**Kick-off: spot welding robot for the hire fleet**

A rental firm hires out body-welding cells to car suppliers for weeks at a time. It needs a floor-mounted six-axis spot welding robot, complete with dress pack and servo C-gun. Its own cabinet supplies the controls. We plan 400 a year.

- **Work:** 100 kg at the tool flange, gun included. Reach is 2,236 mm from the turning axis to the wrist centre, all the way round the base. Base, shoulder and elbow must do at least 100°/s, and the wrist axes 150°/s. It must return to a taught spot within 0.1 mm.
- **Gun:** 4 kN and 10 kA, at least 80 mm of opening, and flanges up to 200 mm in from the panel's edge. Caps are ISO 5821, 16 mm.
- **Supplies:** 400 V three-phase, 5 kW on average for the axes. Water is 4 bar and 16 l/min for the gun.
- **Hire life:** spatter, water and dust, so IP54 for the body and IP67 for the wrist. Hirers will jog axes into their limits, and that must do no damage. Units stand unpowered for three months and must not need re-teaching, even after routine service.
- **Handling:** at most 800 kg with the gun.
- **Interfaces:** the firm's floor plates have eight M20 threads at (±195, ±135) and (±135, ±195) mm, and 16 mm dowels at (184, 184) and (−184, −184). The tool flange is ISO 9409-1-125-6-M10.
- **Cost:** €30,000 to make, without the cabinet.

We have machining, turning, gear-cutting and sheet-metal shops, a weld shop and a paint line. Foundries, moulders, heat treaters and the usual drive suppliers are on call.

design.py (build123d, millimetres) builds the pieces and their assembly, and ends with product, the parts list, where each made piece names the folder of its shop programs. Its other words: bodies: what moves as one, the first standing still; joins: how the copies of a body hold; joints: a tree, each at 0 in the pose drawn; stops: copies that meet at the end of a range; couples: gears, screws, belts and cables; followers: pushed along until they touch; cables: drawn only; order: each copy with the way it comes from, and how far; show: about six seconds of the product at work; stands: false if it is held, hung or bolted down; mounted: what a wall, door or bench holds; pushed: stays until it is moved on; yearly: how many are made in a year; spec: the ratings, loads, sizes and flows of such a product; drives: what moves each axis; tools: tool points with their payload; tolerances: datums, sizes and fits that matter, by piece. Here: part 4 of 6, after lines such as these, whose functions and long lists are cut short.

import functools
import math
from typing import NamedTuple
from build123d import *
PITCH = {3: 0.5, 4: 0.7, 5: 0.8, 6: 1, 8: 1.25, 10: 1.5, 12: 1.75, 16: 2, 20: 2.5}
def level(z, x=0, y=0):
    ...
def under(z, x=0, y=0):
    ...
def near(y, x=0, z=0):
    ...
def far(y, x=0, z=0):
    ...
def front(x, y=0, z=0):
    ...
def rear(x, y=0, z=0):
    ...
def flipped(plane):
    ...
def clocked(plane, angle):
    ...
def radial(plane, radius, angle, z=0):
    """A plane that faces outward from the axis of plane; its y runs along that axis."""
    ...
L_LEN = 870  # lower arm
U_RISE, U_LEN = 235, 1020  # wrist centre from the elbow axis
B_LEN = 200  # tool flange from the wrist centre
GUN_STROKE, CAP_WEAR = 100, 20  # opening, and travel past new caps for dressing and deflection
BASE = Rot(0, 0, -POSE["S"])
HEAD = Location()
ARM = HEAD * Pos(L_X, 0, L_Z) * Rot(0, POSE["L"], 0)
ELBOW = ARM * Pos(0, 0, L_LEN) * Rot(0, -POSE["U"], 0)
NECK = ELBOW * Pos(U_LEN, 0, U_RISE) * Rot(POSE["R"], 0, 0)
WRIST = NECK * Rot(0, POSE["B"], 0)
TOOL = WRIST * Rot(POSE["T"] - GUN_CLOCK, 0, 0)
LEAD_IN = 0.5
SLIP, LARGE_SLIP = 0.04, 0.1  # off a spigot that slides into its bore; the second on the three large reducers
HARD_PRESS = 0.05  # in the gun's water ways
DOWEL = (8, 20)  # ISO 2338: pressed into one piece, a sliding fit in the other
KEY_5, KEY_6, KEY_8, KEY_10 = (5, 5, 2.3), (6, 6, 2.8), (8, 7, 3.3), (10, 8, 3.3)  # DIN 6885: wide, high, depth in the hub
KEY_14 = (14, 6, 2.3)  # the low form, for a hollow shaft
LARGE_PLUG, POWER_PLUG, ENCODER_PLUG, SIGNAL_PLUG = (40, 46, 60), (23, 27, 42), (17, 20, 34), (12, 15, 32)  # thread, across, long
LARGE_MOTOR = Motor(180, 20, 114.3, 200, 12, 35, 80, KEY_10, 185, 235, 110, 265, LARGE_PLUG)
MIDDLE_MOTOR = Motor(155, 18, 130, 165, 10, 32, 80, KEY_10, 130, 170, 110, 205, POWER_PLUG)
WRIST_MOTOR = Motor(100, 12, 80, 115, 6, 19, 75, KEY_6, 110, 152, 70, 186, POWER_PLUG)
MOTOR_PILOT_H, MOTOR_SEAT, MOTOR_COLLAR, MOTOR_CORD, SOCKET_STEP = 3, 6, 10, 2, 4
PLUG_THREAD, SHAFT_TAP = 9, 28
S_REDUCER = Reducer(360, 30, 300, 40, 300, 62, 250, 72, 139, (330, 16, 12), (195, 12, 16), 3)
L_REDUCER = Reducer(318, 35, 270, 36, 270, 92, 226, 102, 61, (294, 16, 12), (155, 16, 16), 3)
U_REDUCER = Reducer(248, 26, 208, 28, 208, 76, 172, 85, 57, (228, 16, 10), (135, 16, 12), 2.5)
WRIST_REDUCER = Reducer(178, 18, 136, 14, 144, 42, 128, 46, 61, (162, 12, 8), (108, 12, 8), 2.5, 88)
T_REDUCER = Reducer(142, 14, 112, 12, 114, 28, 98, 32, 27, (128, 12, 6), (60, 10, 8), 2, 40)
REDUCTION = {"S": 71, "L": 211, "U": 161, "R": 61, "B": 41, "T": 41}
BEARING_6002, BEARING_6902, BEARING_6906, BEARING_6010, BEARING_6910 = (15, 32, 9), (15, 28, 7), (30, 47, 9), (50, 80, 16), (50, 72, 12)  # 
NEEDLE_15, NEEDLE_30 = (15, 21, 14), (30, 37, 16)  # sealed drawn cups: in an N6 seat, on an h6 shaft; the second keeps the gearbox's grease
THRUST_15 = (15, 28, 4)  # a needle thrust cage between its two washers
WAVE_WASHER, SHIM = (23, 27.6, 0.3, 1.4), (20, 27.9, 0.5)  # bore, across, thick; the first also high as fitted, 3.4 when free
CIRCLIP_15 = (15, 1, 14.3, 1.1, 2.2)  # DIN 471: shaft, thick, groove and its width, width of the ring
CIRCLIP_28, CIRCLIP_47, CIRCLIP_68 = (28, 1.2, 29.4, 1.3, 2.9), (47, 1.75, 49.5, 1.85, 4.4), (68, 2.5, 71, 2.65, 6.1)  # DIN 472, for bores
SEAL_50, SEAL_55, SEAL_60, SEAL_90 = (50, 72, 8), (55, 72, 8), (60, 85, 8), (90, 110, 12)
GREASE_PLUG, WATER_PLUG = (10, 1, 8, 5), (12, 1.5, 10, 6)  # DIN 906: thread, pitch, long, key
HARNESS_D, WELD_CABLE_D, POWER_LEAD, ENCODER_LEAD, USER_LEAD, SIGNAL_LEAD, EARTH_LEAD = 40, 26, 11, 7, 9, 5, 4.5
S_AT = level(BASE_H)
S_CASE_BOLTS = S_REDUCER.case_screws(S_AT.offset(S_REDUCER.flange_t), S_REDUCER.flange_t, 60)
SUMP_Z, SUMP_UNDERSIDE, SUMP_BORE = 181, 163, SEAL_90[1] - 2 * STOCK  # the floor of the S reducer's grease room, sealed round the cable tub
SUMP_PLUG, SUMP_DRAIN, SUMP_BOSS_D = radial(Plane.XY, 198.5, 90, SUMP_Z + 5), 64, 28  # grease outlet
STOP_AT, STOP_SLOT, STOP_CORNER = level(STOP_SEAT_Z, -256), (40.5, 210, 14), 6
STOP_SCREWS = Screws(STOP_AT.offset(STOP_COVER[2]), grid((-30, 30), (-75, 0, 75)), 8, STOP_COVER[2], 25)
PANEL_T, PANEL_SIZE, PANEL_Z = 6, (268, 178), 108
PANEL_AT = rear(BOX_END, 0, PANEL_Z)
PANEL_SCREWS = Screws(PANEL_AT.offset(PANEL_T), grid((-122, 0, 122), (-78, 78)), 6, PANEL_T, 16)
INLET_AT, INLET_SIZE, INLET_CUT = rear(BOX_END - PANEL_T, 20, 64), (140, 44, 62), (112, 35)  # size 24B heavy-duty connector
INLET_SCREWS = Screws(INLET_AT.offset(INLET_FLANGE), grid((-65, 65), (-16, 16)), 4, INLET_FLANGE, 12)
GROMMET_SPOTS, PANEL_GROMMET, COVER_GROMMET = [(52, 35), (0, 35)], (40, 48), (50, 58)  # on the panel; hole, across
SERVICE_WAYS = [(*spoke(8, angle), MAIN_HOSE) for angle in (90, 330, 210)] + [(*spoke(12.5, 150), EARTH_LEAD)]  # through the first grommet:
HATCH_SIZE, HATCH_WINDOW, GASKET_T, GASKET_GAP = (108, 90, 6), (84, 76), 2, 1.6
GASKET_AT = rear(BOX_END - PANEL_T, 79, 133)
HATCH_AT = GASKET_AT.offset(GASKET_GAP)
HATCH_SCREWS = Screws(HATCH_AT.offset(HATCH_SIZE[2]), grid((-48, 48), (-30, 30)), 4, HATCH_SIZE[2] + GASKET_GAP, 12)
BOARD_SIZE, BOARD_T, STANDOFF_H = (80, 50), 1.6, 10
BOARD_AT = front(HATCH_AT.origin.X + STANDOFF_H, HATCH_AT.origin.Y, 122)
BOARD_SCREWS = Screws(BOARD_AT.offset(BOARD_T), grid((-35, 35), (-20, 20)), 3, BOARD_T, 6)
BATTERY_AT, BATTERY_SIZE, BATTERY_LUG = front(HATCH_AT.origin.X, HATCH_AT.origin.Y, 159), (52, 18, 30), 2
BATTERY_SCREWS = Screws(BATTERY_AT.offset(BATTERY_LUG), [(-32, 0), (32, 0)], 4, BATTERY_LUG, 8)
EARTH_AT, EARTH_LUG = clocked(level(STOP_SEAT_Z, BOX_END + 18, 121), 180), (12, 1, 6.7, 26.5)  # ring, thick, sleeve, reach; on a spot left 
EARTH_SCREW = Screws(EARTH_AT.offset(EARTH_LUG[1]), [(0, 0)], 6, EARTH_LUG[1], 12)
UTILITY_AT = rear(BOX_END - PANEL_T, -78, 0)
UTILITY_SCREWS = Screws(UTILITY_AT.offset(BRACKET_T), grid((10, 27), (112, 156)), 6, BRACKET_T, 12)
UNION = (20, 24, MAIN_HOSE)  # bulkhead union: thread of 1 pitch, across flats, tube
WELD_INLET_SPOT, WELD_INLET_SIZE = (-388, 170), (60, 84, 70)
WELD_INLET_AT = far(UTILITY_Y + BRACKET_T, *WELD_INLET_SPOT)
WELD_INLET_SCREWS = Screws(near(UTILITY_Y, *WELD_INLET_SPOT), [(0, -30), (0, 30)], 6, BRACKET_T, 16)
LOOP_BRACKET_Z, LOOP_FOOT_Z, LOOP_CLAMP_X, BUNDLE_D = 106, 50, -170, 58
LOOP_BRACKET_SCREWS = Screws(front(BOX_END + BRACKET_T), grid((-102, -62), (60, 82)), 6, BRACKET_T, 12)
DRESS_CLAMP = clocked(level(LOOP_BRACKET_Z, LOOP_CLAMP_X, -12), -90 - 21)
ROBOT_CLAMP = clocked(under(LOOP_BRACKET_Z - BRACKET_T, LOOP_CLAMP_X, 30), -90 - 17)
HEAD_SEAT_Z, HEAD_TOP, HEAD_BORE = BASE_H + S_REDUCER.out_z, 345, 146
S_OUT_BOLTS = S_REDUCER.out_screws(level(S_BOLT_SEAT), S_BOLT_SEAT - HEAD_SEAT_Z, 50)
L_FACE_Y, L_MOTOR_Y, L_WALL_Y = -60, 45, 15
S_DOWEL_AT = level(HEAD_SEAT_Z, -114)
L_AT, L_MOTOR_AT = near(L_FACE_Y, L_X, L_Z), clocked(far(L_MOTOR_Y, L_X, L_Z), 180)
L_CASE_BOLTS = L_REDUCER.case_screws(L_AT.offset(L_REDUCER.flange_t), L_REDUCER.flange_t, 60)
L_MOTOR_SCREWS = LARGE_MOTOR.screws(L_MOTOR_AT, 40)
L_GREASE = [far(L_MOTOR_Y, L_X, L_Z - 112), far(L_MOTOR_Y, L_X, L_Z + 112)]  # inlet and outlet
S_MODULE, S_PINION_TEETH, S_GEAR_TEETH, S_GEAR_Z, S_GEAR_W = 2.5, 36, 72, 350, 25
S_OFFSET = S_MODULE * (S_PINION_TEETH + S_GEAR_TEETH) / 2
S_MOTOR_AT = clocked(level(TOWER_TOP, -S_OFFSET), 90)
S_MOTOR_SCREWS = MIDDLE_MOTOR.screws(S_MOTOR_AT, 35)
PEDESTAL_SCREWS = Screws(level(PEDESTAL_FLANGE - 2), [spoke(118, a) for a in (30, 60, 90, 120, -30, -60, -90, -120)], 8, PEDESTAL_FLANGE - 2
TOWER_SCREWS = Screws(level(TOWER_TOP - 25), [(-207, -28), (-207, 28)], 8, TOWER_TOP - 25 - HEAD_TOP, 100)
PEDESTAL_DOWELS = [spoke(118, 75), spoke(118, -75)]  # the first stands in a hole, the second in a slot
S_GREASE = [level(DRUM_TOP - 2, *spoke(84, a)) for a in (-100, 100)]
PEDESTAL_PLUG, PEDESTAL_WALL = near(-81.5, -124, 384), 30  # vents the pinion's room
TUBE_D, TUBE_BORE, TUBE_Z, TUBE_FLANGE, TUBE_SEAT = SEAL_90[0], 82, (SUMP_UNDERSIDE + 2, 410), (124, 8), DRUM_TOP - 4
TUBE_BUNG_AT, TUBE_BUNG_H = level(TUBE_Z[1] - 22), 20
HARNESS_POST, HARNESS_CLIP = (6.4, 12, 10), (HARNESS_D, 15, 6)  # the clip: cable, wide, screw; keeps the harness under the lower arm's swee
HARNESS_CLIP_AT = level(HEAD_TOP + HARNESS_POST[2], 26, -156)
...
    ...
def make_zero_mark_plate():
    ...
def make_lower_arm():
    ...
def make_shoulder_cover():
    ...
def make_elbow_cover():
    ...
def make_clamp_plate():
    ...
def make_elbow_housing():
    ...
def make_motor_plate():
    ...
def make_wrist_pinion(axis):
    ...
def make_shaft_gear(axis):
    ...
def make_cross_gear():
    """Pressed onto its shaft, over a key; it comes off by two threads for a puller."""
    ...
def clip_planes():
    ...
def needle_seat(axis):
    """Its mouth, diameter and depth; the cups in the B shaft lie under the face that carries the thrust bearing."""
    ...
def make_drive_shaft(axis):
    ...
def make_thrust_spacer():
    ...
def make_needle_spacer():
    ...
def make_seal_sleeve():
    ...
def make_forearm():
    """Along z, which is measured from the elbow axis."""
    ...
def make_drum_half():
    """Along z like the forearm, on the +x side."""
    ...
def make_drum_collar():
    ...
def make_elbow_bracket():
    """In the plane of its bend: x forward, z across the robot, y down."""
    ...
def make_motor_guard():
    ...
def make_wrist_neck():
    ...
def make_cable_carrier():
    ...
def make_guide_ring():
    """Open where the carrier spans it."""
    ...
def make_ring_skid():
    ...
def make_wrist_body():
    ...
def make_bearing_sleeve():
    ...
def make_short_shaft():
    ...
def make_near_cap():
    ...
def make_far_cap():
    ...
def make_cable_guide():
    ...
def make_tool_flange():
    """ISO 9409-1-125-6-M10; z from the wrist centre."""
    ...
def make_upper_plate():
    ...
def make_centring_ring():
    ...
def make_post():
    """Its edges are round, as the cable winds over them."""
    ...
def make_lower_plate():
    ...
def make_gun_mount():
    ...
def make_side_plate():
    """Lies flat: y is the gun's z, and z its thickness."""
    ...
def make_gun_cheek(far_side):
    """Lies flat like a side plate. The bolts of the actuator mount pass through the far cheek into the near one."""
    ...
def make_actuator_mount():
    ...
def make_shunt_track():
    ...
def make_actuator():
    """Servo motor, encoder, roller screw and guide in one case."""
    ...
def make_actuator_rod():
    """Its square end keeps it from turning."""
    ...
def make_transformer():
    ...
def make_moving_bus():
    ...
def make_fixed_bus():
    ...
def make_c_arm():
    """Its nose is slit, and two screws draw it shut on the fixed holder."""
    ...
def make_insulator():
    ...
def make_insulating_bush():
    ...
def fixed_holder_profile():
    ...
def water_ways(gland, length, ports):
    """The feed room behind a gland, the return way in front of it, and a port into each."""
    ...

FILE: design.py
def make_fixed_holder():
    """About its own axis."""
    home = Pos(-FIXED_X, 0, 0)
    with BuildPart() as holder:
        add(turned(Plane.XY, fixed_holder_profile()))
        cut([home * way for way in water_ways(FIXED_GLAND_AT, FIXED_GLAND_AT.origin.Z - FIXED_END, FIXED_PORTS)], [home * rod(port, PORT_FACE, 0, 5) for port in FIXED_PORTS])
        cut(home * rod(FIXED_SEAT_AT, SHANK_SEAT[0], -SHANK_SEAT[1] - 1, 0), home * rod(FIXED_SEAT_AT, SEAT_FACE, 0, 5), plugged_hole(under(FIXED_END), WATER_PLUG, WATER_PLUG[2])[0])
    return holder.part


def gland_profile():
    spigot, long, flange, high = GLAND
    return [(GLAND_BORE, -long), (spigot - 0.5, -long), (spigot + HARD_PRESS, LEAD_IN - long), (spigot + HARD_PRESS, 0), (flange, 0), (flange, high), (GLAND_BORE, high)]


def make_gland():
    with BuildPart() as gland:
        add(turned(Plane.XY, gland_profile()))
    return gland.part


def flare(gland):
    return gland.offset(-GLAND[1] - DIP_FLARE[1]).location * make_ring(DIP_TUBE[0], *DIP_FLARE)


def make_moving_dip_tube():
    with BuildPart() as tube:
        add(flare(MOVING_GLAND_AT))
        add(MOVING_GLAND_AT.offset(-GLAND[1]).location * make_ring(*DIP_TUBE, TIP_X - DIP_GAP - MOVING_GLAND_AT.origin.X + GLAND[1]))
    return tube.part


def make_fixed_dip_tube():
    start = FIXED_GLAND_AT.offset(-GLAND[1])
    with BuildPart() as tube:
        with BuildLine():
            FilletPolyline(start.origin, (FIXED_X, 0, GUN_Z), (TIP_X + DIP_GAP, 0, GUN_Z), radius=DIP_BEND)
        with BuildSketch(start):
            Circle(DIP_TUBE[1] / 2)
            Circle(DIP_TUBE[0] / 2, mode=Mode.SUBTRACT)
        sweep()
        add(flare(FIXED_GLAND_AT))
    return tube.part


def shank_profile(length, across):
    """From the tip of its taper, at z = 0, back to the collar and the tail that is pressed into a holder."""
    neck, collar, (seat_d, tail) = CAP_GRIP + 3, CAP_GRIP + length, SHANK_SEAT
    taper = [(CAP_TAPER[0] + (z - CAP_GRIP) / 10, z) for z in (0, neck)]
    return [(SHANK_BORE, 0), *taper, (CAP_D, neck), (across, round(collar - length / 3)), (across, collar), (seat_d + HARD_PRESS, collar), (seat_d + HARD_PRESS, collar + tail - 1), (seat_d - 1, collar + tail), (SHANK_BORE, collar + tail)]


def make_shank(length, across):
    with BuildPart() as shank:
        add(turned(Plane.XY, shank_profile(length, across)))
    return shank.part


def make_electrode_cap():
    taper, deep = CAP_TAPER
    with BuildPart() as cap:
        add(turned(Plane.XY, [(0, 0), (6, 0), (CAP_D, 4, 4), (CAP_D, CAP_LENGTH), (taper, CAP_LENGTH), (taper - deep / 10, CAP_LENGTH - deep), (8, CAP_LENGTH - deep), (0, CAP_LENGTH - deep - 2)]))
    return cap.part


def rod_insulator_outline():
    return rounded([(sx * ROD_INSULATOR[0] / 2, sy * ROD_INSULATOR[1] / 2, 2) for sx, sy in ((1, 1), (-1, 1), (-1, -1), (1, -1))])


def make_rod_insulator():
    """Caps the rod's pilot, and is itself the pilot of the holder."""
    with BuildPart() as plate:
        extrude(rod_insulator_outline(), ROD_INSULATOR[2])
        add(rod(level(ROD_INSULATOR[2]), ROD_BOSS[0] - SLIP, 0, ROD_BOSS[1]))
        cut(rod(Plane.XY, ROD_PILOT[0], 0, ROD_PILOT[1] + 0.5), [rod(level(0, *spot), SLEEVE_HOLE, 0, ROD_INSULATOR[2]) for spot in HOLDER_SCREWS.spots])
    return plate.part


def make_moving_holder():
    axis, end = front(0, 0, GUN_Z), HOLDER_X + HOLDER_SIZE[0]
    with BuildPart() as holder:
        add(block(Plane.XY, (HOLDER_X, end), span(HOLDER_SIZE[1]), (SHUNT_FOOT_AT.origin.Z - HOLDER_SIZE[2], SHUNT_FOOT_AT.origin.Z)))
        cut(seat(rear(HOLDER_X, 0, GUN_Z), ROD_BOSS[0], ROD_BOSS[1] + 1), rod(axis, SHANK_SEAT[0], end - SHANK_SEAT[1] - 1, end), [rod(at, SLEEVE_HOLE, 0, SCREW_SLEEVE[2]) for at in SLEEVE_SEATS])
        cut(water_ways(MOVING_GLAND_AT, end - MOVING_GLAND_AT.origin.X, MOVING_PORTS), tapped(SHUNT_FOOT_SCREWS))
    return holder.part


def make_manifold():
    """Two galleries, feed and return, each with the main hose at one end, a branch at the other and two on top."""
    bore = FITTING[0] - FITTING[1]
    with BuildPart() as manifold:
        add(block(Plane.XY, span(MANIFOLD_SIZE[0]), span(MANIFOLD_SIZE[1]), (0, MANIFOLD_SIZE[2])))
        cut([rod(port, bore, -MANIFOLD_SIZE[0], 0) for port in GALLERY_ENDS], [rod(port, bore, GALLERY_Z - MANIFOLD_SIZE[2], 0) for port in MANIFOLD_TOPS])
        cut([rod(port, FITTING[0], -FITTING[2] - 3, 0) for port in MANIFOLD_PORTS], [drilled(port, MAIN_FITTING[0], MAIN_FITTING[2] + 5) for port in MANIFOLD_INLETS])
        cut(clearance(MANIFOLD_SCREWS.within(MANIFOLD_AT)))
    return manifold.part


# ---------------------------------------------------------------- where the drives stand


def on(frame, plane):
    return Plane(frame * plane.location)


def meshed(driver, driver_teeth, plane, teeth):
    """The plane of a spur or bevel gear, turned until a gap faces the driver's tooth."""
    contact = (driver.origin + driver.z_dir + plane.origin + plane.z_dir) / 2
    a, b = (at.to_local_coords(contact) for at in (driver, plane))
    way = driver.z_dir.cross(contact - driver.origin).dot(plane.z_dir.cross(contact - plane.origin))
    lag = math.degrees(math.atan2(a.Y, a.X)) * math.copysign(driver_teeth, way)
    return clocked(plane, math.degrees(math.atan2(b.Y, b.X)) + (180 - lag) % 360 / teeth)


FRAMES = {"base": BASE, "head": HEAD, "arm": ARM, "elbow": ELBOW, "neck": NECK, "wrist": WRIST, "tool": TOOL}
S_GEAR_AT = level(S_GEAR_Z)
S_PINION_AT = meshed(S_GEAR_AT, S_GEAR_TEETH, level(S_PINION_Z, -S_OFFSET), S_PINION_TEETH)
SHAFT_AT = {axis: on(ELBOW, FOREARM_AT.offset(SHAFT_X[axis][0])) for axis in "RBT"}
NEEDLE_FLOOR_AT = on(SHAFT_AT["B"].location, needle_seat("B")[0].offset(-needle_seat("B")[2]))
SHAFT_GEAR_AT = {axis: on(ELBOW, FOREARM_AT.offset(GEAR_X[axis])) for axis in "RBT"}
PINION_AT = {axis: meshed(SHAFT_GEAR_AT[axis], SHAFT_GEAR_TEETH, on(ELBOW, rear(GEAR_X[axis] + GEAR_W, y, U_RISE + z)), PINION_TEETH) for axis, (y, z) in MOTOR_SPOT.items()}
MOTOR_AT = {"S": S_MOTOR_AT, "L": L_MOTOR_AT, "U": on(ELBOW, U_MOTOR_AT)} | {axis: on(ELBOW, WRIST_MOTOR_AT[axis]) for axis in "RBT"}
ROTOR_AT = MOTOR_AT | {axis: Plane(MOTOR_AT[axis].origin, at.x_dir, at.z_dir) for axis, at in (PINION_AT | {"S": S_PINION_AT}).items()}
MOTORS = {"S": MIDDLE_MOTOR, "L": LARGE_MOTOR, "U": MIDDLE_MOTOR, "R": WRIST_MOTOR, "B": WRIST_MOTOR, "T": WRIST_MOTOR}
SHAFT_BEVEL_AT = on(NECK, flipped(front(0)))
B_WHEEL_AT = meshed(SHAFT_BEVEL_AT, B_PINION_TEETH, on(NECK, far(0)), B_WHEEL_TEETH)
IDLER_AT = meshed(SHAFT_BEVEL_AT, MITRE_TEETH, on(NECK, near(0)), MITRE_TEETH)
CROSS_AT = meshed(IDLER_AT, CROSS_TEETH, on(WRIST, near(0, CROSS_X)), CROSS_TEETH)
T_MITRE_AT = meshed(CROSS_AT, MITRE_TEETH, on(WRIST, front(CROSS_X)), MITRE_TEETH)
INPUT_AT = {"S": S_AT, "L": flipped(L_MOTOR_AT).offset(L_MOTOR_Y - L_FACE_Y), "U": flipped(MOTOR_AT["U"]).offset(U_MOTOR_Y - U_FACE_Y),
            "R": on(ELBOW, R_AT), "B": flipped(B_WHEEL_AT).offset(-CHEEK_OUT), "T": T_MITRE_AT.offset(T_FACE_X - CROSS_X)}

# Each reducer: its record, where its case and its output stand, and the screws that hold each.
REDUCERS = {
    "S": (S_REDUCER, on(BASE, S_AT), S_AT, S_CASE_BOLTS.within(S_AT), S_OUT_BOLTS.within(S_AT)),
    "L": (L_REDUCER, L_AT, on(ARM, near(L_FACE_Y)), L_CASE_BOLTS.within(L_AT), L_OUT_BOLTS.within(near(L_FACE_Y))),
    "U": (U_REDUCER, on(ELBOW, U_AT), on(ARM, near(U_FACE_Y, 0, L_LEN)), U_CASE_BOLTS.within(U_AT), U_OUT_BOLTS.within(near(U_FACE_Y, 0, L_LEN))),
    "R": (WRIST_REDUCER, on(ELBOW, R_AT), on(NECK, front(R_FACE_X - U_LEN)), R_CASE_BOLTS.within(R_AT), R_OUT_BOLTS.within(front(R_FACE_X - U_LEN))),
    "B": (WRIST_REDUCER, on(WRIST, B_AT), on(NECK, B_AT), B_CASE_BOLTS.within(B_AT), B_OUT_BOLTS.within(B_AT)),
    "T": (T_REDUCER, on(WRIST, T_AT), on(TOOL, T_AT), T_CASE_BOLTS.within(T_AT), T_OUT_BOLTS.within(T_AT)),
}
CASE_AT, OUTPUT_AT = ({axis: row[k] for axis, row in REDUCERS.items()} for k in (1, 2))
REDUCER_DOWEL_AT = {"S": S_DOWEL_AT} | {axis: on(ARM, flipped(at)) for axis, at in zip("LU", ARM_DOWELS)}

def make_case_of(axis):
    unit, _, _, screws, _ = REDUCERS[axis]
    return make_reducer_case(unit, tapped(screws, unit.flange_t) if axis == "R" else clearance(screws))


def make_output_of(axis):
    unit, *_, screws = REDUCERS[axis]
    dowels = dowel_grips([Plane(OUTPUT_AT[axis].location.inverse() * REDUCER_DOWEL_AT[axis].location)]) if axis in REDUCER_DOWEL_AT else []
    return make_reducer_output(unit, clearance(screws, unit.pilot_h) if unit is WRIST_REDUCER else tapped(screws) + dowels)


def o_ring_size(axis, motor=False):
    return (MOTORS[axis].pilot, MOTOR_CORD) if motor else (REDUCERS[axis][0].pilot_d, REDUCERS[axis][0].cord)


def o_rings(axes, motor=False):
    """In the grooves round the pilots of reducers or motors, squeezed by a fifth."""
    bore, cord = o_ring_size(axes[0], motor)
    return [(MOTOR_AT if motor else CASE_AT)[axis].offset(0.4 * cord).location * make_o_ring(bore, cord) for axis in axes]


BUSH_AT = [side(way * GUN_HALF, *at) for side, way in ((near, -1), (far, 1)) for at in C_BOLT_SPOTS]
CLINCH_AT = [on(ELBOW, flipped(radial(FOREARM_AT, DRUM_D / 2 - 0.05, angle, DRUM_SCREW_X[1]))) for angle in DRUM_SCREW_ANGLES]
CAP_AT = [front(TIP_X, 0, GUN_Z), rear(TIP_X, 0, GUN_Z)]
SOCKETS = [[on(MOTOR_AT[axis].location, at) for at in motor.sockets()] for axis, motor in MOTORS.items()] + [[on(TOOL, at) for at in ACTUATOR_SOCKETS]]
SLEEVE_AT = [on(WRIST, near(0, x)) for x in (0, CROSS_X)]
SMALL_BEARING_AT = [at.offset(z) for at in SLEEVE_AT for z in (-SLEEVE_NOSE, -CROSS_FLOOR - BEARING_6002[2])]
KEYS = [(SHAFT_AT[axis], SHAFT_D[axis], x - SHAFT_X[axis][0]) for axis in "RBT" for x in KEY_X[axis]] + [(at, SHAFT_D["T"], z) for at in (IDLER_AT, CROSS_AT) for z in SHORT_KEY_Z]
NIPPLE_AT = [*S_GREASE, *L_GREASE, *(on(ELBOW, at) for at in U_GREASE), *(on(WRIST, at) for at in WRIST_GREASE)]
GREASE_PORTS = {"arm": DRAIN_PLUGS, "elbow": [*GEARBOX_PLUGS, R_INLET], "base": [SUMP_PLUG], "head": [PEDESTAL_PLUG], "neck": [at for at, _ in NECK_PLUGS], "wrist": [at for at, _ in WRIST_PLUGS], "tool": [FLANGE_PLUG]}
GREASE_PLUG_AT = [on(FRAMES[body], at) for body, ports in GREASE_PORTS.items() for at in ports]
FITTING_AT = [on(TOOL * MANIFOLD_AT.location, at) for at in MANIFOLD_PORTS] + [on(TOOL, at) for at in MOVING_PORTS + FIXED_PORTS]
MAIN_FITTING_AT = [on(TOOL * MANIFOLD_AT.location, at) for at in MANIFOLD_INLETS]
UNION_AT = [on(BASE, at) for at in UNIONS]
SPACER_AT = [at.offset(z) for at in SLEEVE_AT for z in (MITRE_BACK, -CROSS_FLOOR)]
SMALL_CIRCLIP_AT = [on(SHAFT_AT["T"].location, at) for at in clip_planes()] + [at.offset(CROSS_W - CROSS_Y) for at in (IDLER_AT, CROSS_AT)]
GUN_DOWEL_AT = [on(TOOL, at) for at in POST_DOWELS + MOUNT_DOWELS + TONGUE_DOWELS + SIDE_DOWELS + SIDE_TOP_DOWELS]
CONDUIT_CLAMPS = [("head", at) for at in HEAD_CLAMPS] + [("arm", at) for at in ARM_CLAMPS] + [("elbow", ELBOW_CLAMP)]
CABLE_CLAMPS = [("neck", DRUM_CLAMP), ("wrist", GUIDE_CLAMP), ("tool", TOOL_CLAMP), ("base", DRESS_CLAMP)]
CONDUIT_SCREWS = [saddle_screws(at, CONDUIT_D) for _, at in CONDUIT_CLAMPS]
CABLE_SCREWS = [DRUM_CLAMP_SCREWS, saddle_screws(GUIDE_CLAMP, WRIST_CABLE_D), saddle_screws(TOOL_CLAMP, WRIST_CABLE_D, 12), LOOP_SCREWS[0]]
BEVELS = {
    "Bevel pinion": (B_PINION_TEETH, B_WHEEL_TEETH, B_BEVEL_FACE, B_PINION_BACK, B_PINION_HUB, SHAFT_D["B"], KEY_5, False),
    "Bevel wheel": (B_WHEEL_TEETH, B_PINION_TEETH, B_BEVEL_FACE, B_WHEEL_BACK, B_WHEEL_HUB, B_STUB, KEY_8),
    "Mitre gear": (MITRE_TEETH, MITRE_TEETH, MITRE_FACE, MITRE_BACK, MITRE_HUB, SHAFT_D["T"], KEY_5),
}
HUB_SCREW = {name: hub_screw(bore, key, back) for name, (_, _, _, back, _, bore, key, *plain) in BEVELS.items() if not plain}
MITRE_AT = {"T shaft": SHAFT_BEVEL_AT, "T idler": IDLER_AT, "T cross": CROSS_AT, "T input": T_MITRE_AT}
HUB_SCREWS = {"B input": HUB_SCREW["Bevel wheel"].on(B_WHEEL_AT)} | {body: HUB_SCREW["Mitre gear"].on(at) for body, at in MITRE_AT.items()}
PINION_SCREWS = {axis: PINION_SET_SCREW.on(at) for axis, at in PINION_AT.items()}

# ---------------------------------------------------------------- every set of screws, by the body that carries it

FASTENERS = {
    "base": [S_CASE_BOLTS, PANEL_SCREWS, EARTH_SCREW, INLET_SCREWS, BOARD_SCREWS, BATTERY_SCREWS, UTILITY_SCREWS, WELD_INLET_SCREWS, HATCH_SCREWS, LOOP_BRACKET_SCREWS, *LOOP_SCREWS, STOP_SCREWS],
    "head": [S_OUT_BOLTS, L_CASE_BOLTS, L_MOTOR_SCREWS, S_MOTOR_SCREWS, PEDESTAL_SCREWS, TOWER_SCREWS, TUBE_SCREWS, HARNESS_CLIP_SCREW, *RIM_SCREWS, *CONDUIT_SCREWS[:2]],
    "S input": [S_GEAR_SCREWS],
    "S rotor": [S_PINION_SCREW],
    "arm": [L_OUT_BOLTS, U_OUT_BOLTS, *ARM_FACE_SCREWS, *CONDUIT_SCREWS[2:4]],
    "elbow": [U_CASE_BOLTS, U_MOTOR_SCREWS, FOREARM_BOLTS, R_CASE_BOLTS, PLATE_SCREWS, *WRIST_MOTOR_SCREWS.values(), *DRUM_SCREWS, *COLLAR_SCREWS, ELBOW_BRACKET_SCREWS, JUNCTION_SCREWS, GUARD_SCREWS, CONDUIT_SCREWS[4]],
    **{f"{axis} rotor": [screws] for axis, screws in PINION_SCREWS.items()},
    **{body: [screws] for body, screws in HUB_SCREWS.items()},
    "neck": [R_OUT_BOLTS, B_OUT_BOLTS, CARRIER_SCREWS, DRUM_CLAMP_SCREWS, GUIDE_RING_SCREWS, SKID_SCREWS],
    "wrist": [B_CASE_BOLTS, T_CASE_BOLTS, *SLEEVE_SCREWS, NEAR_CAP_SCREWS, GUIDE_SCREWS, CABLE_SCREWS[1]],
    "tool": [T_OUT_BOLTS, FLANGE_BOLTS, POST_TOP_SCREWS, POST_FOOT_SCREWS, MOUNT_SCREWS, *SIDE_TOP_SCREWS, *SIDE_SCREWS, *TRANSFORMER_SCREWS, ACTUATOR_SCREWS, TONGUE_BOLTS, INSPECTION_SCREWS,
             C_BOLTS, NOSE_SCREWS, BUS_SCREWS, C_BUS_SCREWS, SHUNT_TOP_SCREWS, TRACK_SCREWS, MANIFOLD_SCREWS, CABLE_SCREWS[2], *HOSE_CLIP_SCREWS],
    "ram": [SHUNT_FOOT_SCREWS, HOLDER_SCREWS],
}
SCREW_NAMES = {"ISO4762": "Cap screw", "ISO7380": "Button screw", "ISO4026": "Set screw"}
SCREWS = {}  # piece name: (body, set, place) of each copy
for body, sets in FASTENERS.items():
    for screws in sets:
        frame = TOOL if body == "ram" else FRAMES.get(body, Location())
        SCREWS.setdefault(f"{SCREW_NAMES[screws.standard]} M{screws.d}x{screws.length}", []).extend((body, screws, on(frame, at)) for at in screws.planes())


def screws_of(name):
    return [at.location * make_screw(screws.standard, screws.d, screws.length) for _, screws, at in SCREWS[name]]


def dowels_at(planes):
    return [at.offset(-DOWEL[1] / 2).location * make_dowel(*DOWEL) for at in planes]


def heading(frame, *way):
    return list((frame * Pos(*way)).position - frame.position)


def spot(frame, *point):
    return list((frame * Pos(*point)).position)


if __name__ == "__main__":
    assembly = Compound(children=[
        BASE * make_base(),  # Base-1
        BASE * PANEL_AT.location * make_connector_panel(),  # Connector panel-1
        BASE * INLET_AT.location * make_robot_inlet(),  # Robot inlet-1
        BASE * PANEL_AT.location * Pos(*GROMMET_SPOTS[0]) * make_grommet(PANEL_GROMMET, PANEL_T, SERVICE_WAYS),  # Service grommet-1
        BASE * PANEL_AT.location * Pos(*GROMMET_SPOTS[1]) * make_grommet(PANEL_GROMMET, PANEL_T, [(0, 0, WELD_CABLE_D)]),  # Panel grommet-1
        BASE * GASKET_AT.location * make_hatch_gasket(),  # Hatch gasket-1
        BASE * HATCH_AT.location * make_battery_hatch(),  # Battery hatch-1
        BASE * BOARD_AT.location * make_board(),  # Backup board-1
        *[BASE * at.offset(-STANDOFF_H).location * make_standoff() for at in STANDOFFS.planes()],  # Standoff
        BASE * BATTERY_AT.location * make_case(BATTERY_SIZE, BATTERY_SCREWS.within(BATTERY_AT), BATTERY_LUG),  # Battery pack-1
        BASE * UTILITY_AT.location * make_utility_bracket(),  # Utility bracket-1
        BASE * WELD_INLET_AT.location * make_case(WELD_INLET_SIZE, WELD_INLET_SCREWS.within(WELD_INLET_AT)),  # Weld inlet-1
        *[at.location * make_union(*UNION) for at in UNION_AT[:2]],  # Water union
        UNION_AT[2].location * make_union(*UNION),  # Air union-1
        BASE * EARTH_AT.location * make_earth_lug(),  # Earth lug-1
        BASE * make_loop_bracket(),  # Loop bracket-1
        BASE * ROBOT_CLAMP.location * make_saddle(BUNDLE_D),  # Harness saddle-1
        BASE * DRESS_CLAMP.location * make_clamp_insert(*BUNDLES[0]),  # Dress insert-1
        BASE * ROBOT_CLAMP.location * make_clamp_insert(*BUNDLES[1]),  # Harness insert-1
        BASE * STOP_PAD_AT[0].location * make_stop_slider(),  # Stop slider-1
        *[BASE * at.location * make_stop_pad() for at in STOP_PAD_AT],  # Stop pad
        BASE * STOP_AT.location * make_stop_cover(),  # Stop cover-1
        HEAD * make_turning_head(),  # Turning head-1
        HEAD * make_motor_pedestal(),  # Motor pedestal-1
        HEAD * make_cable_tube(),  # Cable tube-1
        level(TUBE_Z[0]).location * make_bell_mouth(),  # Bell mouth-1
        S_GEAR_AT.location * make_centre_gear(),  # Centre gear-1
        S_PINION_AT.location * make_s_pinion(),  # S pinion-1
        S_PINION_SCREW.seat.offset(-END_PLATE[2]).location * make_end_plate(),  # Shaft end plate-1
        level(SUMP_Z - SEAL_90[2]).location * make_lip_seal(*SEAL_90),  # Tube seal-1
        TUBE_BUNG_AT.location * make_tube_bung(),  # Tube bung-1
        HARNESS_CLIP_AT.offset(-HARNESS_POST[2]).location * make_ring(*HARNESS_POST),  # Harness post-1
        HARNESS_CLIP_AT.location * make_p_clip(*HARNESS_CLIP),  # Harness clip-1
        *dowels_at([level(HEAD_TOP, *at) for at in PEDESTAL_DOWELS]),  # Pedestal dowel
        *dowels_at(REDUCER_DOWEL_AT.values()),  # Reducer dowel
        *[at.location * make_shelf() for at in SHELF_AT],  # Conduit shelf
        MARK_AT.location * make_zero_mark_plate(),  # Zero mark plate-1
        BUFFER_AT.location * make_buffer(),  # Shoulder buffer-1
        ARM * make_lower_arm(),  # Lower arm-1
        ARM * near(ARM_FACE_Y).location * make_shoulder_cover(),  # Shoulder cover-1
        ARM * near(ARM_FACE_Y, 0, L_LEN).location * make_elbow_cover(),  # Elbow cover-1
        *[ARM * near(ARM_FACE_Y, *at).location * make_grommet(COVER_GROMMET, COVER_T, [(0, 0, HARNESS_D)]) for at in (SHOULDER_GROMMET, ELBOW_GROMMET)],  # Cover grommet
        *[ARM * at.location * make_clamp_plate() for at in ARM_CLAMPS],  # Clamp plate
        ELBOW * make_elbow_housing(),  # Elbow housing-1
        ELBOW * make_motor_plate(),  # Motor plate-1
        ELBOW * FOREARM_AT.offset(MOTOR_FACE_X).location * make_dowel(*PLATE_CAP),  # Plate cap-1

        *[ELBOW * at.offset(-PLATE_DOWEL[1] / 2).location * make_dowel(*PLATE_DOWEL) for at in PLATE_DOWEL_PLANES],  # Plate dowel
        ELBOW * FOREARM_AT.location * make_forearm(),  # Forearm-1
        *[ELBOW * clocked(FOREARM_AT, angle).location * make_drum_half() for angle in (0, 180)],  # Drum half
        *[at.location * make_clinch_nut() for at in CLINCH_AT],  # Clinch nut
        ELBOW * FOREARM_AT.location * make_drum_collar(),  # Drum collar-1
        ELBOW * far(0).location * make_elbow_bracket(),  # Elbow bracket-1
        ELBOW * JUNCTION_AT.location * make_junction_box(),  # Junction box-1
        ELBOW * AIR_OUTLET_AT.location * make_fitting(*AIR_FITTING),  # Air fitting-1
        ELBOW * GUARD_AT.location * make_motor_guard(),  # Motor guard-1
        PINION_AT["R"].location * make_wrist_pinion("R"),  # R pinion-1
        PINION_AT["B"].location * make_wrist_pinion("B"),  # B pinion-1
        PINION_AT["T"].location * make_wrist_pinion("T"),  # T pinion-1
        SHAFT_GEAR_AT["R"].location * make_shaft_gear("R"),  # R gear-1
        flipped(SHAFT_GEAR_AT["B"].offset(GEAR_W)).location * make_shaft_gear("B"),  # B gear-1
        SHAFT_GEAR_AT["T"].location * make_shaft_gear("T"),  # T gear-1
        SHAFT_AT["R"].location * make_drive_shaft("R"),  # R shaft-1
        SHAFT_AT["B"].location * make_drive_shaft("B"),  # B shaft-1
        SHAFT_AT["T"].location * make_drive_shaft("T"),  # T shaft-1
        *[at.location * Pos(d / 2, 0, z) * make_key() for at, d, z in KEYS],  # Key
        ELBOW * FOREARM_AT.offset(R_KEY_X).location * Pos(SHAFT_D["R"] / 2, 0, 0) * make_key(KEY_14, R_KEY_LENGTH),  # Reducer key-1
        SHAFT_GEAR_AT["R"].offset(GEAR_W).location * make_ring(*R_SPACER),  # R spacer-1
        SHAFT_GEAR_AT["T"].offset(-T_SPACER[2]).location * make_ring(*T_SPACER),  # T spacer-1
        *[ELBOW * FOREARM_AT.offset(x).location * make_seal_sleeve() for x in (R_BEARING_X + BEARING_6010[2], SHAFT_X["R"][1] - JOURNALS["R"][1])],  # Seal sleeve
        *[at.location * make_circlip(*CIRCLIP_15) for at in SMALL_CIRCLIP_AT],  # Small circlip
        ELBOW * T_BORE_CLIP_AT.location * make_circlip(*CIRCLIP_28),  # T bore circlip-1
        ELBOW * T_SPRING_AT.location * make_wave_washer(*WAVE_WASHER),  # Wave washer-1
        ELBOW * T_BORE_CLIP_AT.offset(-SHIM[2]).location * make_ring(*SHIM),  # Shim ring-1
        NECK * B_BORE_CLIP_AT.location * make_circlip(*CIRCLIP_47),  # B bore circlip-1
        ELBOW * FOREARM_AT.offset(T_BEARING_X).location * make_inner_ring(*BEARING_6902),  # T bearing inner ring-1
        ELBOW * FOREARM_AT.offset(T_BEARING_X).location * make_outer_ring(*BEARING_6902),  # T bearing outer ring-1
        ELBOW * FOREARM_AT.offset(R_BEARING_X).location * make_inner_ring(*BEARING_6010),  # R bearing inner ring-1
        ELBOW * FOREARM_AT.offset(R_BEARING_X).location * make_outer_ring(*BEARING_6010),  # R bearing outer ring-1
        *[ELBOW * at.location * make_lip_seal(*SEAL_55) for at in (rear(SEAL_55_X + SEAL_55[2], 0, U_RISE), FOREARM_AT.offset(R_SEAL_X))],  # Forearm seal
        NECK * NECK_SEAL_AT.location * make_lip_seal(*SEAL_60),  # Neck seal-1
        NECK * far(-NECK_HALF).location * make_lip_seal(*SEAL_50),  # Shaft seal-1
        SHAFT_AT["R"].location * make_needle_bearing(*NEEDLE_30),  # B needle bearing-1
        *[NEEDLE_FLOOR_AT.offset(z).location * make_needle_bearing(*NEEDLE_15) for z in (NEEDLE_SPAN, 0)],  # T needle bearing
        NEEDLE_FLOOR_AT.offset(NEEDLE_15[2]).location * make_needle_spacer(),  # Needle spacer-1
        NECK * front(T_THRUST_X).location * make_needle_bearing(*THRUST_15),  # T thrust bearing-1
        SHAFT_BEVEL_AT.offset(MITRE_BACK).location * make_thrust_spacer(),  # Thrust spacer-1
        NECK * make_wrist_neck(),  # Wrist neck-1
        NECK * front(NECK_CAP_X).location * make_dowel(*NECK_CAP),  # Neck cap-1
        NECK * NECK_CLIP_AT.location * make_circlip(*CIRCLIP_68),  # Cap circlip-1
        NECK * make_cable_carrier(),  # Cable carrier-1
        NECK * make_guide_ring(),  # Guide ring-1
        NECK * SKID_AT.location * make_ring_skid(),  # Ring skid-1
        NECK * front(B_BEARING_X).location * make_inner_ring(*BEARING_6906),  # B bearing inner ring-1
        NECK * front(B_BEARING_X).location * make_outer_ring(*BEARING_6906),  # B bearing outer ring-1
        SHAFT_BEVEL_AT.offset(B_PINION_BACK).location * make_ring(*PINION_SPACER),  # Pinion spacer-1
        *[at.location * make_ring(*SHAFT_SPACER) for at in SPACER_AT],  # Shaft spacer
        SHAFT_BEVEL_AT.location * make_bevel(*BEVELS["Bevel pinion"]),  # Bevel pinion-1
        B_WHEEL_AT.location * make_bevel(*BEVELS["Bevel wheel"]),  # Bevel wheel-1
        *[at.location * make_bevel(*BEVELS["Mitre gear"]) for at in MITRE_AT.values()],  # Mitre gear
        *[at.location * make_bearing_sleeve() for at in SLEEVE_AT],  # Bearing sleeve
        *[at.location * make_short_shaft() for at in (IDLER_AT, CROSS_AT)],  # Short shaft
        *[at.offset(-CROSS_Y).location * make_cross_gear() for at in (IDLER_AT, CROSS_AT)],  # Cross gear
        *[at.location * make_inner_ring(*BEARING_6002) for at in SMALL_BEARING_AT],  # Small bearing inner ring
        *[at.location * make_outer_ring(*BEARING_6002) for at in SMALL_BEARING_AT],  # Small bearing outer ring
        WRIST * make_wrist_body(),  # Wrist body-1
        WRIST * near(CHEEK_BEARING_Y).location * make_inner_ring(*BEARING_6910),  # Cheek bearing inner ring-1
        WRIST * near(CHEEK_BEARING_Y).location * make_outer_ring(*BEARING_6910),  # Cheek bearing outer ring-1
        WRIST * near(0).location * make_near_cap(),  # Near wrist cap-1
        WRIST * far(0).location * make_far_cap(),  # Far wrist cap-1
        WRIST * make_cable_guide(),  # Cable guide-1
        TOOL * front(0).location * make_tool_flange(),  # Tool flange-1
        MOTOR_AT["L"].location * make_motor_frame(LARGE_MOTOR),  # Large motor frame-1
        MOTOR_AT["L"].location * make_motor_stator(LARGE_MOTOR),  # Large motor stator-1
        ROTOR_AT["L"].location * make_motor_rotor(LARGE_MOTOR),  # Large motor rotor-1
        MOTOR_AT["L"].location * make_motor_brake(LARGE_MOTOR),  # Large motor brake-1
        MOTOR_AT["L"].location * make_motor_encoder(LARGE_MOTOR),  # Large motor encoder-1
        *[MOTOR_AT[axis].location * make_motor_frame(MIDDLE_MOTOR) for axis in "SU"],  # Middle motor frame
        *[MOTOR_AT[axis].location * make_motor_stator(MIDDLE_MOTOR) for axis in "SU"],  # Middle motor stator
        *[ROTOR_AT[axis].location * make_motor_rotor(MIDDLE_MOTOR) for axis in "SU"],  # Middle motor rotor
        *[MOTOR_AT[axis].location * make_motor_brake(MIDDLE_MOTOR) for axis in "SU"],  # Middle motor brake
        *[MOTOR_AT[axis].location * make_motor_encoder(MIDDLE_MOTOR) for axis in "SU"],  # Middle motor encoder
        *[MOTOR_AT[axis].location * make_motor_frame(WRIST_MOTOR) for axis in "RBT"],  # Wrist motor frame
        *[MOTOR_AT[axis].location * make_motor_stator(WRIST_MOTOR) for axis in "RBT"],  # Wrist motor stator
        *[ROTOR_AT[axis].location * make_motor_rotor(WRIST_MOTOR) for axis in "RBT"],  # Wrist motor rotor
        *[MOTOR_AT[axis].location * make_motor_brake(WRIST_MOTOR) for axis in "RBT"],  # Wrist motor brake
        *[MOTOR_AT[axis].location * make_motor_encoder(WRIST_MOTOR) for axis in "RBT"],  # Wrist motor encoder
        SOCKETS[1][0].location * make_plug(*LARGE_PLUG),  # Large power plug-1
        *[power.location * make_plug(*POWER_PLUG) for power, _ in SOCKETS[:1] + SOCKETS[2:]],  # Power plug
        *[encoder.location * make_plug(*ENCODER_PLUG) for _, encoder in SOCKETS],  # Encoder plug
        CASE_AT["S"].location * make_case_of("S"),  # S reducer case-1
        OUTPUT_AT["S"].location * make_output_of("S"),  # S reducer output-1
        INPUT_AT["S"].location * make_s_input(),  # S reducer input-1
        CASE_AT["L"].location * make_case_of("L"),  # L reducer case-1
        OUTPUT_AT["L"].location * make_output_of("L"),  # L reducer output-1
        INPUT_AT["L"].location * make_input_gear(L_REDUCER, LARGE_MOTOR, L_MOTOR_Y - L_FACE_Y),  # L reducer input-1
        CASE_AT["U"].location * make_case_of("U"),  # U reducer case-1
        OUTPUT_AT["U"].location * make_output_of("U"),  # U reducer output-1
        INPUT_AT["U"].location * make_input_gear(U_REDUCER, MIDDLE_MOTOR, U_MOTOR_Y - U_FACE_Y),  # U reducer input-1
        CASE_AT["R"].location * make_case_of("R"),  # R reducer case-1
        OUTPUT_AT["R"].location * make_output_of("R"),  # R reducer output-1
        INPUT_AT["R"].location * make_r_input(),  # R reducer input-1
        CASE_AT["B"].location * make_case_of("B"),  # B reducer case-1
        OUTPUT_AT["B"].location * make_output_of("B"),  # B reducer output-1
        INPUT_AT["B"].location * make_stub_input(WRIST_REDUCER, -WRIST_REDUCER.pilot_h, CHEEK_OUT - B_WHEEL_BACK, B_STUB, KEY_8, CHEEK_OUT - B_STUB),  # B reducer input-1
        CASE_AT["T"].location * make_case_of("T"),  # T reducer case-1
        OUTPUT_AT["T"].location * make_output_of("T"),  # T reducer output-1
        INPUT_AT["T"].location * make_stub_input(T_REDUCER, CROSS_X + MITRE_BACK - T_FACE_X, T_REDUCER.body_z, SHAFT_D["T"], KEY_5, CROSS_X + MITRE_NOSE - T_FACE_X),  # T reducer input-1
        *o_rings("S"),  # S reducer O-ring
        *o_rings("L"),  # L reducer O-ring
        *o_rings("U"),  # U reducer O-ring
        *o_rings("RB"),  # Wrist reducer O-ring
        *o_rings("T"),  # T reducer O-ring
        *o_rings("L", motor=True),  # Large motor O-ring
        *o_rings("SU", motor=True),  # Middle motor O-ring
        *o_rings("RBT", motor=True),  # Wrist motor O-ring
        *[at.location * make_grease_nipple() for at in NIPPLE_AT],  # Grease nipple
        *[at.location * make_screw_plug(*GREASE_PLUG) for at in GREASE_PLUG_AT],  # Grease plug
        *[FRAMES[body] * at.location * make_saddle(CONDUIT_D) for body, at in CONDUIT_CLAMPS],  # Conduit saddle
        *[FRAMES[body] * at.location * make_saddle(WRIST_CABLE_D) for body, at in CABLE_CLAMPS],  # Cable saddle
        TOOL * front(B_LEN - FLANGE_RECESS[1]).location * make_centring_ring(),  # Centring ring-1
        TOOL * front(B_LEN - FLANGE_DOWEL[1] / 2, *FLANGE_DOWEL_AT).location * make_dowel(*FLANGE_DOWEL),  # Flange dowel-1
        TOOL * make_upper_plate(),  # Upper flange plate-1
        *[TOOL * Pos(0, 0, z) * make_post() for z in (-POST_Z, POST_Z)],  # Flange post
        TOOL * make_lower_plate(),  # Lower flange plate-1
        TOOL * make_gun_mount(),  # Gun mount-1
        *dowels_at(GUN_DOWEL_AT),  # Gun dowel
        *[TOOL * near(y).location * make_side_plate() for y in (-GUN_HALF, GUN_HALF + SIDE_T)],  # Side plate
        TOOL * near(GUN_CHEEK_T - GUN_HALF).location * make_gun_cheek(False),  # Near gun cheek-1
        TOOL * near(GUN_HALF).location * make_gun_cheek(True),  # Far gun cheek-1
        TOOL * make_actuator_mount(),  # Actuator mount-1
        TOOL * make_shunt_track(),  # Shunt track-1
        TOOL * INSPECTION_AT.location * make_plate(INSPECTION_SIZE, INSPECTION_SCREWS),  # Grease port cover-1
        TOOL * make_actuator(),  # Gun actuator-1
        TOOL * make_actuator_rod(),  # Gun actuator rod-1
        TOOL * make_transformer(),  # Transformer-1
        TOOL * GUN_SOCKETS[0].location * make_plug(*WELD_SOCKET),  # Weld plug-1
        TOOL * THERMOSTAT_SOCKET.location * make_plug(*SIGNAL_PLUG),  # Thermostat plug-1
        TOOL * make_moving_bus(),  # Moving bus bar-1
        TOOL * make_fixed_bus(),  # Fixed bus bar-1
        *[TOOL * screws.seat.offset(-LUG_SIZE[2]).location * make_plate(LUG_SIZE, screws) for screws in (SHUNT_TOP_SCREWS, SHUNT_FOOT_SCREWS)],  # Shunt lug
        TOOL * make_c_arm(),  # C arm-1
        *[TOOL * at.location * make_p_clip(*HOSE_CLIP) for at in HOSE_CLIPS],  # Hose clip
        *[TOOL * near(y).location * make_insulator() for y in (-C_ARM_T / 2, GUN_HALF - GUN_CHEEK_T)],  # Insulator
        *[TOOL * at.location * make_insulating_bush() for at in BUSH_AT],  # Insulating bush
        *[TOOL * at.offset(C_WASHER_T).location * make_ring(*STEEL_WASHER) for at in BUSH_AT],  # Washer M16
        *[TOOL * at.offset(C_WASHER_T + STEEL_WASHER[2]).location * make_lock_nut() for at in BUSH_AT[len(C_BOLT_SPOTS):]],  # Lock nut M16
        TOOL * Pos(FIXED_X, 0, 0) * make_fixed_holder(),  # Fixed holder-1
        TOOL * make_moving_holder(),  # Moving holder-1
        TOOL * front(ROD_FACE, 0, GUN_Z).location * make_rod_insulator(),  # Rod insulator-1
        *[TOOL * at.location * make_ring(*SCREW_SLEEVE) for at in SLEEVE_SEATS],  # Insulating sleeve
        *[TOOL * at.offset(-HEAVY_WASHER[2] - LAMINATE_WASHER[2]).location * make_ring(*LAMINATE_WASHER) for at in HOLDER_SCREWS.planes()],  # Insulating washer
        *[TOOL * at.offset(-HEAVY_WASHER[2]).location * make_ring(*HEAVY_WASHER) for at in HOLDER_SCREWS.planes()],  # Washer M6
        *[TOOL * at.location * make_gland() for at in (FIXED_GLAND_AT, MOVING_GLAND_AT)],  # Tube gland
        TOOL * make_fixed_dip_tube(),  # Fixed dip tube-1
        TOOL * make_moving_dip_tube(),  # Moving dip tube-1
        TOOL * under(FIXED_END, FIXED_X).location * make_screw_plug(*WATER_PLUG),  # Water plug-1
        TOOL * CAP_AT[0].offset(CAP_LENGTH - CAP_GRIP).location * make_shank(*FIXED_SHANK_SIZE),  # Fixed shank-1
        TOOL * CAP_AT[1].offset(CAP_LENGTH - CAP_GRIP).location * make_shank(*MOVING_SHANK),  # Moving shank-1
        *[TOOL * at.location * make_electrode_cap() for at in CAP_AT],  # Electrode cap
        TOOL * MANIFOLD_AT.location * make_manifold(),  # Water manifold-1
        *[at.location * make_fitting(*FITTING) for at in FITTING_AT],  # Water fitting
        *[at.location * make_fitting(*MAIN_FITTING) for at in MAIN_FITTING_AT],  # Main fitting
        *screws_of("Button screw M5x6"),  # Button screw M5x6
        *screws_of("Button screw M5x10"),  # Button screw M5x10
        *screws_of("Button screw M6x10"),  # Button screw M6x10
        *screws_of("Cap screw M3x6"),  # Cap screw M3x6
        *screws_of("Cap screw M4x8"),  # Cap screw M4x8
        *screws_of("Cap screw M4x12"),  # Cap screw M4x12
        *screws_of("Cap screw M5x12"),  # Cap screw M5x12
        *screws_of("Cap screw M5x16"),  # Cap screw M5x16
        *screws_of("Cap screw M6x8"),  # Cap screw M6x8
        *screws_of("Cap screw M6x12"),  # Cap screw M6x12
        *screws_of("Cap screw M6x16"),  # Cap screw M6x16
        *screws_of("Cap screw M6x25"),  # Cap screw M6x25
        *screws_of("Cap screw M6x30"),  # Cap screw M6x30
        *screws_of("Cap screw M6x45"),  # Cap screw M6x45
        *screws_of("Cap screw M6x80"),  # Cap screw M6x80
        *screws_of("Cap screw M8x20"),  # Cap screw M8x20
        *screws_of("Cap screw M8x25"),  # Cap screw M8x25
        *screws_of("Cap screw M8x30"),  # Cap screw M8x30
        *screws_of("Cap screw M8x45"),  # Cap screw M8x45
        *screws_of("Cap screw M8x65"),  # Cap screw M8x65
        *screws_of("Cap screw M8x100"),  # Cap screw M8x100
        *screws_of("Cap screw M10x25"),  # Cap screw M10x25
        *screws_of("Cap screw M10x30"),  # Cap screw M10x30
        *screws_of("Cap screw M10x35"),  # Cap screw M10x35
        *screws_of("Cap screw M10x40"),  # Cap screw M10x40
        *screws_of("Cap screw M10x50"),  # Cap screw M10x50
        *screws_of("Cap screw M10x80"),  # Cap screw M10x80
        *screws_of("Cap screw M12x30"),  # Cap screw M12x30
        *screws_of("Cap screw M12x40"),  # Cap screw M12x40
        *screws_of("Cap screw M12x45"),  # Cap screw M12x45
        *screws_of("Cap screw M12x60"),  # Cap screw M12x60
        *screws_of("Cap screw M16x50"),  # Cap screw M16x50
        *screws_of("Cap screw M16x140"),  # Cap screw M16x140
        *screws_of("Set screw M4x4"),  # Set screw M4x4
        *screws_of("Set screw M5x5"),  # Set screw M5x5
    ])

# ---------------------------------------------------------------- the product

BLUE, BLACK, WHITE, PALE = "#1768c4 paint", "black paint", "white paint", "#d5e2dc paint"
IRON, CAST_ALLOY, STEEL, GEAR_STEEL, PLATE_ALLOY = "ductile iron", "aluminium A356", "mild steel S235", "case-hardening steel 16MnCr5", "aluminium 6061-T6"  # the foundry heat-treats the A356 to T6 before it is cut
MADE = [
    (IRON, BLUE, ["Base", "Turning head", "Lower arm"]),
    (CAST_ALLOY, BLUE, ["Motor pedestal", "Elbow housing", "Forearm", "Wrist neck", "Wrist body", "Near wrist cap", "Far wrist cap"]),
    (STEEL, BLACK, ["Connector panel", "Battery hatch", "Loop bracket", "Stop cover", "Cable carrier", "Utility bracket", "Conduit shelf", "Clamp plate", "Elbow bracket", "Motor guard", "Cable guide", "Zero mark plate"]),
    ("steel DC01", WHITE, ["Shoulder cover", "Elbow cover"]),
    ("steel DC01", "zinc steel", ["Conduit saddle"]),
    ("steel DC01", BLACK, ["Cable saddle", "Harness saddle"]),
    ("aluminium 5052-H32", BLACK, ["Drum half", "Drum collar"]),
    # The spur gears go out after hardening to have their flanks honed, which the programs leave out
    (GEAR_STEEL, "bright steel", ["Centre gear", "S pinion", "R pinion", "B pinion", "T pinion", "R gear", "B gear", "T gear", "Cross gear", "Short shaft", "Seal sleeve"]),
    ("alloy steel 42CrMo4", "bright steel", ["R shaft", "B shaft"]),
    ("alloy steel 42CrMo4", "blackened steel", ["Stop slider"]),
    ("hardened shaft steel", "ground steel", ["T shaft"]),
    ("steel C45", "bright steel", ["Cable tube", "Shaft end plate", "Bearing sleeve", "Shaft spacer", "Thrust spacer", "Pinion spacer", "Needle spacer", "R spacer", "T spacer", "Centring ring"]),
    ("steel C45", "blackened steel", ["Tool flange"]),
    (PLATE_ALLOY, BLUE, ["Motor plate"]),
    (PLATE_ALLOY, BLACK, ["Upper flange plate", "Lower flange plate", "Flange post", "Guide ring"]),
    (PLATE_ALLOY, PALE, ["Side plate"]),
    (PLATE_ALLOY, "aluminium", ["Gun mount", "Near gun cheek", "Far gun cheek", "Actuator mount", "Grease port cover"]),
    ("aluminium 7075-T6", "aluminium", ["C arm"]),  # bare where the bus bar and the holder bear, and anodised elsewhere
    ("copper", "copper", ["Moving bus bar", "Fixed bus bar", "Fixed holder", "Moving holder", "Fixed shank", "Moving shank"]),  # holders and shanks are hard CuCr1Zr
    ("phenolic laminate", "dark brown plastic", ["Insulator", "Insulating bush", "Rod insulator", "Insulating sleeve", "Insulating washer", "Shunt track"]),
    ("acetal (POM)", "black plastic", ["Bell mouth", "Ring skid"]),
    ("rubber NBR", "black rubber", ["Hatch gasket", "Stop pad"]),
    ("brass C360", "brass", ["Water manifold", "Tube gland"]),
    ("FR4", "green plastic", ["Backup board"]),
]


def bought(name, material, finish, grams, *threads, **more):
    return {"bought": name, "material": material, "finish": finish, "grams": grams, **({"threads": [t for row in threads for t in row]} if threads else {}), **more}


def thread(plane, d, start, end, male=False, pitch=None):
    return [{"male": male, "d": d, "pitch": pitch or PITCH[d], "from": list(plane.offset(start).origin), "to": list(plane.offset(end).origin)}]


def threads_for(*sets):
    return [row for screws in sets for at in screws.planes() for row in thread(at, screws.d, -screws.grip, -screws.floor)]


def socket_threads(planes, plugs):
    return [row for at, plug in zip(planes, plugs) for row in thread(at, plug[0], 0, PLUG_THREAD, True, 1)]

def motor_pieces(size, motor, rating, grams):
    name, (power, encoder) = f"AC servo motor {rating}, 400 V, 4000 rpm at most, with shaft seal, 24 V brake and absolute encoder", motor.sockets()
    end = thread(Plane.XY, S_PINION_SCREW.d, -motor.shaft_length, SHAFT_TAP - motor.shaft_length)
    return {
        f"{size} motor frame": bought(name, "aluminium", BLACK, grams[0]),
        f"{size} motor stator": bought(name, "electrical steel and copper", "copper", grams[1]),
        f"{size} motor rotor": bought(name, "steel", "bright steel", grams[2], *[end] * (motor is MIDDLE_MOTOR)),
        f"{size} motor brake": bought(name, "steel", BLACK, grams[3], socket_threads([power], [motor.plug])),
        f"{size} motor encoder": bought(name, "aluminium", BLACK, grams[4], socket_threads([encoder], [ENCODER_PLUG])),
    }


def reducer_pieces(axis, rating, grams):
    unit, _, _, case_screws, out_screws = REDUCERS[axis]
    name = f"cycloidal reducer {REDUCTION[axis]}:1, {rating} N m as the mean of a cycle and {2.5 * rating:.0f} at most, with main bearings and seal"
    return {
        f"{axis} reducer case": bought(name, "steel", BLUE if axis in "LU" else "blackened steel", grams[0], *[threads_for(case_screws)] * (axis == "R")),
        f"{axis} reducer output": bought(name, "steel", "bright steel", grams[1], *[threads_for(out_screws)] * (unit is not WRIST_REDUCER)),
        f"{axis} reducer input": bought(name, "steel", "bright steel", grams[2], *[threads_for(S_GEAR_SCREWS.within(S_AT))] * (axis == "S")),
    }


def bearing_pieces(name, size, grams):
    return {f"{name} bearing {ring} ring": bought(size, "bearing steel", "ground steel", round(share * grams)) for ring, share in (("inner", 0.3), ("outer", 0.7))}


def seal(size, grams):
    return bought("rotary shaft seal {} x {} x {}, type A, nbr".format(*size), "rubber", "black rubber", grams)


def o_ring(axis, motor=False):
    return {"bought": "ORING {}x{}".format(*o_ring_size(axis, motor))}


def bevel(name, grams):
    teeth, _, _, _, hub, bore, *_ = BEVELS[name]
    taps = [thread(screw.seat, screw.d, -screw.length, hub / 2 - screw.seat.origin.X) for gear_name, screw in HUB_SCREW.items() if gear_name == name]
    return bought(f"hardened and lapped bevel gear module {BEVEL_MODULE}, {teeth} teeth, bore {bore} with keyway", "steel", "bright steel", grams, *taps)


def circlip(size, grams):
    d, thick, floor, wide, _ = size
    kind = "shaft circlip DIN 471" if floor < d else "bore circlip DIN 472"
    return bought(f"{kind} {d} x {thick}, groove {floor} x {wide}", "spring steel", "blackened steel", grams, flexible=True)


def p_clip(size, grams):
    return bought("cushioned loop clamp for {} mm, band {} wide, rubber-lined steel, M{}".format(*size), "steel", "zinc steel", grams)


def plug(name, size, grams):
    return bought(name, "zinc", "black plastic", grams, thread(Plane.XY, size[0], 0, PLUG_THREAD + 1, pitch=1))


def screwed_in(name, material, grams, d, pitch, length, *_):
    return bought(name, material, "zinc steel" if material == "steel" else material, grams, thread(Plane.XY, d, -length, 0, True, pitch))


ACTUATOR = f"servo gun actuator 400 V 1.5 kW with roller screw, brake, encoder and a flanged rod that does not turn, 4 kN, {GUN_STROKE + CAP_WEAR} stroke"
PIECES = {name: {"folder": name.lower().replace(" ", "_"), "material": material, "finish": finish} for material, finish, names in MADE for name in names}
PIECES |= {name: {"bought": copies[0][1].size, "finish": "blackened steel"} for name, copies in SCREWS.items()}
PIECES |= motor_pieces("Large", LARGE_MOTOR, "5.5 kW, 35 N m", (7000, 11000, 6200, 4500, 600))
PIECES |= motor_pieces("Middle", MIDDLE_MOTOR, "3.7 kW, 23.5 N m", (4400, 6800, 3800, 3500, 600))
PIECES |= motor_pieces("Wrist", WRIST_MOTOR, "1.5 kW, 8 N m", (1400, 2400, 1400, 1500, 250))
PIECES |= reducer_pieces("S", 2450, (22000, 27000, 7500)) | reducer_pieces("L", 4900, (21000, 37000, 3200)) | reducer_pieces("U", 2100, (10500, 16500, 2600))
PIECES |= reducer_pieces("R", 750, (2700, 4200, 650)) | reducer_pieces("B", 750, (2700, 4200, 1600)) | reducer_pieces("T", 320, (1300, 2300, 200))
PIECES |= bearing_pieces("R", "ball bearing 6010 C3, 50 x 80 x 16", 260) | bearing_pieces("B", "ball bearing 6906-2RS, 30 x 47 x 9", 50)
PIECES |= bearing_pieces("Cheek", "ball bearing 6910 C3, 50 x 72 x 12", 130) | bearing_pieces("Small", "BEARING 6002", 30) | bearing_pieces("T", "ball bearing 6902, 15 x 28 x 7", 16)
PIECES |= {
    "Robot inlet": bought("heavy-duty connector size 24B with hood, IP65, 400 V 70 A power and signal inserts", "aluminium", BLACK, 650),
    "Weld inlet": bought("weld primary connector 3 x 35 mm2, 690 V 135 A", "PA6-GF30", "black plastic", 600, threads_for(WELD_INLET_SCREWS.within(WELD_INLET_AT))),
    "Weld plug": plug("weld primary plug M40 with side entry, 690 V 135 A", WELD_SOCKET, 300),
    "Power plug": plug("servo power plug M23, keyed, 630 V 30 A", POWER_PLUG, 60),
    "Large power plug": plug("servo power plug M40, keyed, 630 V 70 A", LARGE_PLUG, 180),
    "Thermostat plug": plug("sensor plug M12, keyed, 4 poles", SIGNAL_PLUG, 15),
    "Encoder plug": plug("encoder plug M17, keyed, 9 poles", ENCODER_PLUG, 30),
    "Junction box": bought("junction box IP65 with a gland, 24 user poles and an air port", "aluminium", BLUE, 300, threads_for(JUNCTION_SCREWS.within(JUNCTION_AT)),
                           thread(level(JUNCTION_SIZE[2]), AIR_FITTING[0], 0, -AIR_FITTING[2] - 2, pitch=AIR_FITTING[1])),
    "Earth lug": bought("insulated ring cable lug for an M6 screw and 6 mm2", "copper", "tin", 2),
    "Battery pack": bought("encoder battery pack, lithium thionyl chloride 3.6 V, not rechargeable, in its holder", "ABS", "black plastic", 60),
    "Standoff": bought("male-female hexagon standoff M3 x 10 + 6", "brass", "brass", 2, thread(Plane.XY, 3, -HATCH_SIZE[2], 0, True), thread(Plane.XY, 3, STANDOFF_H, 2)),
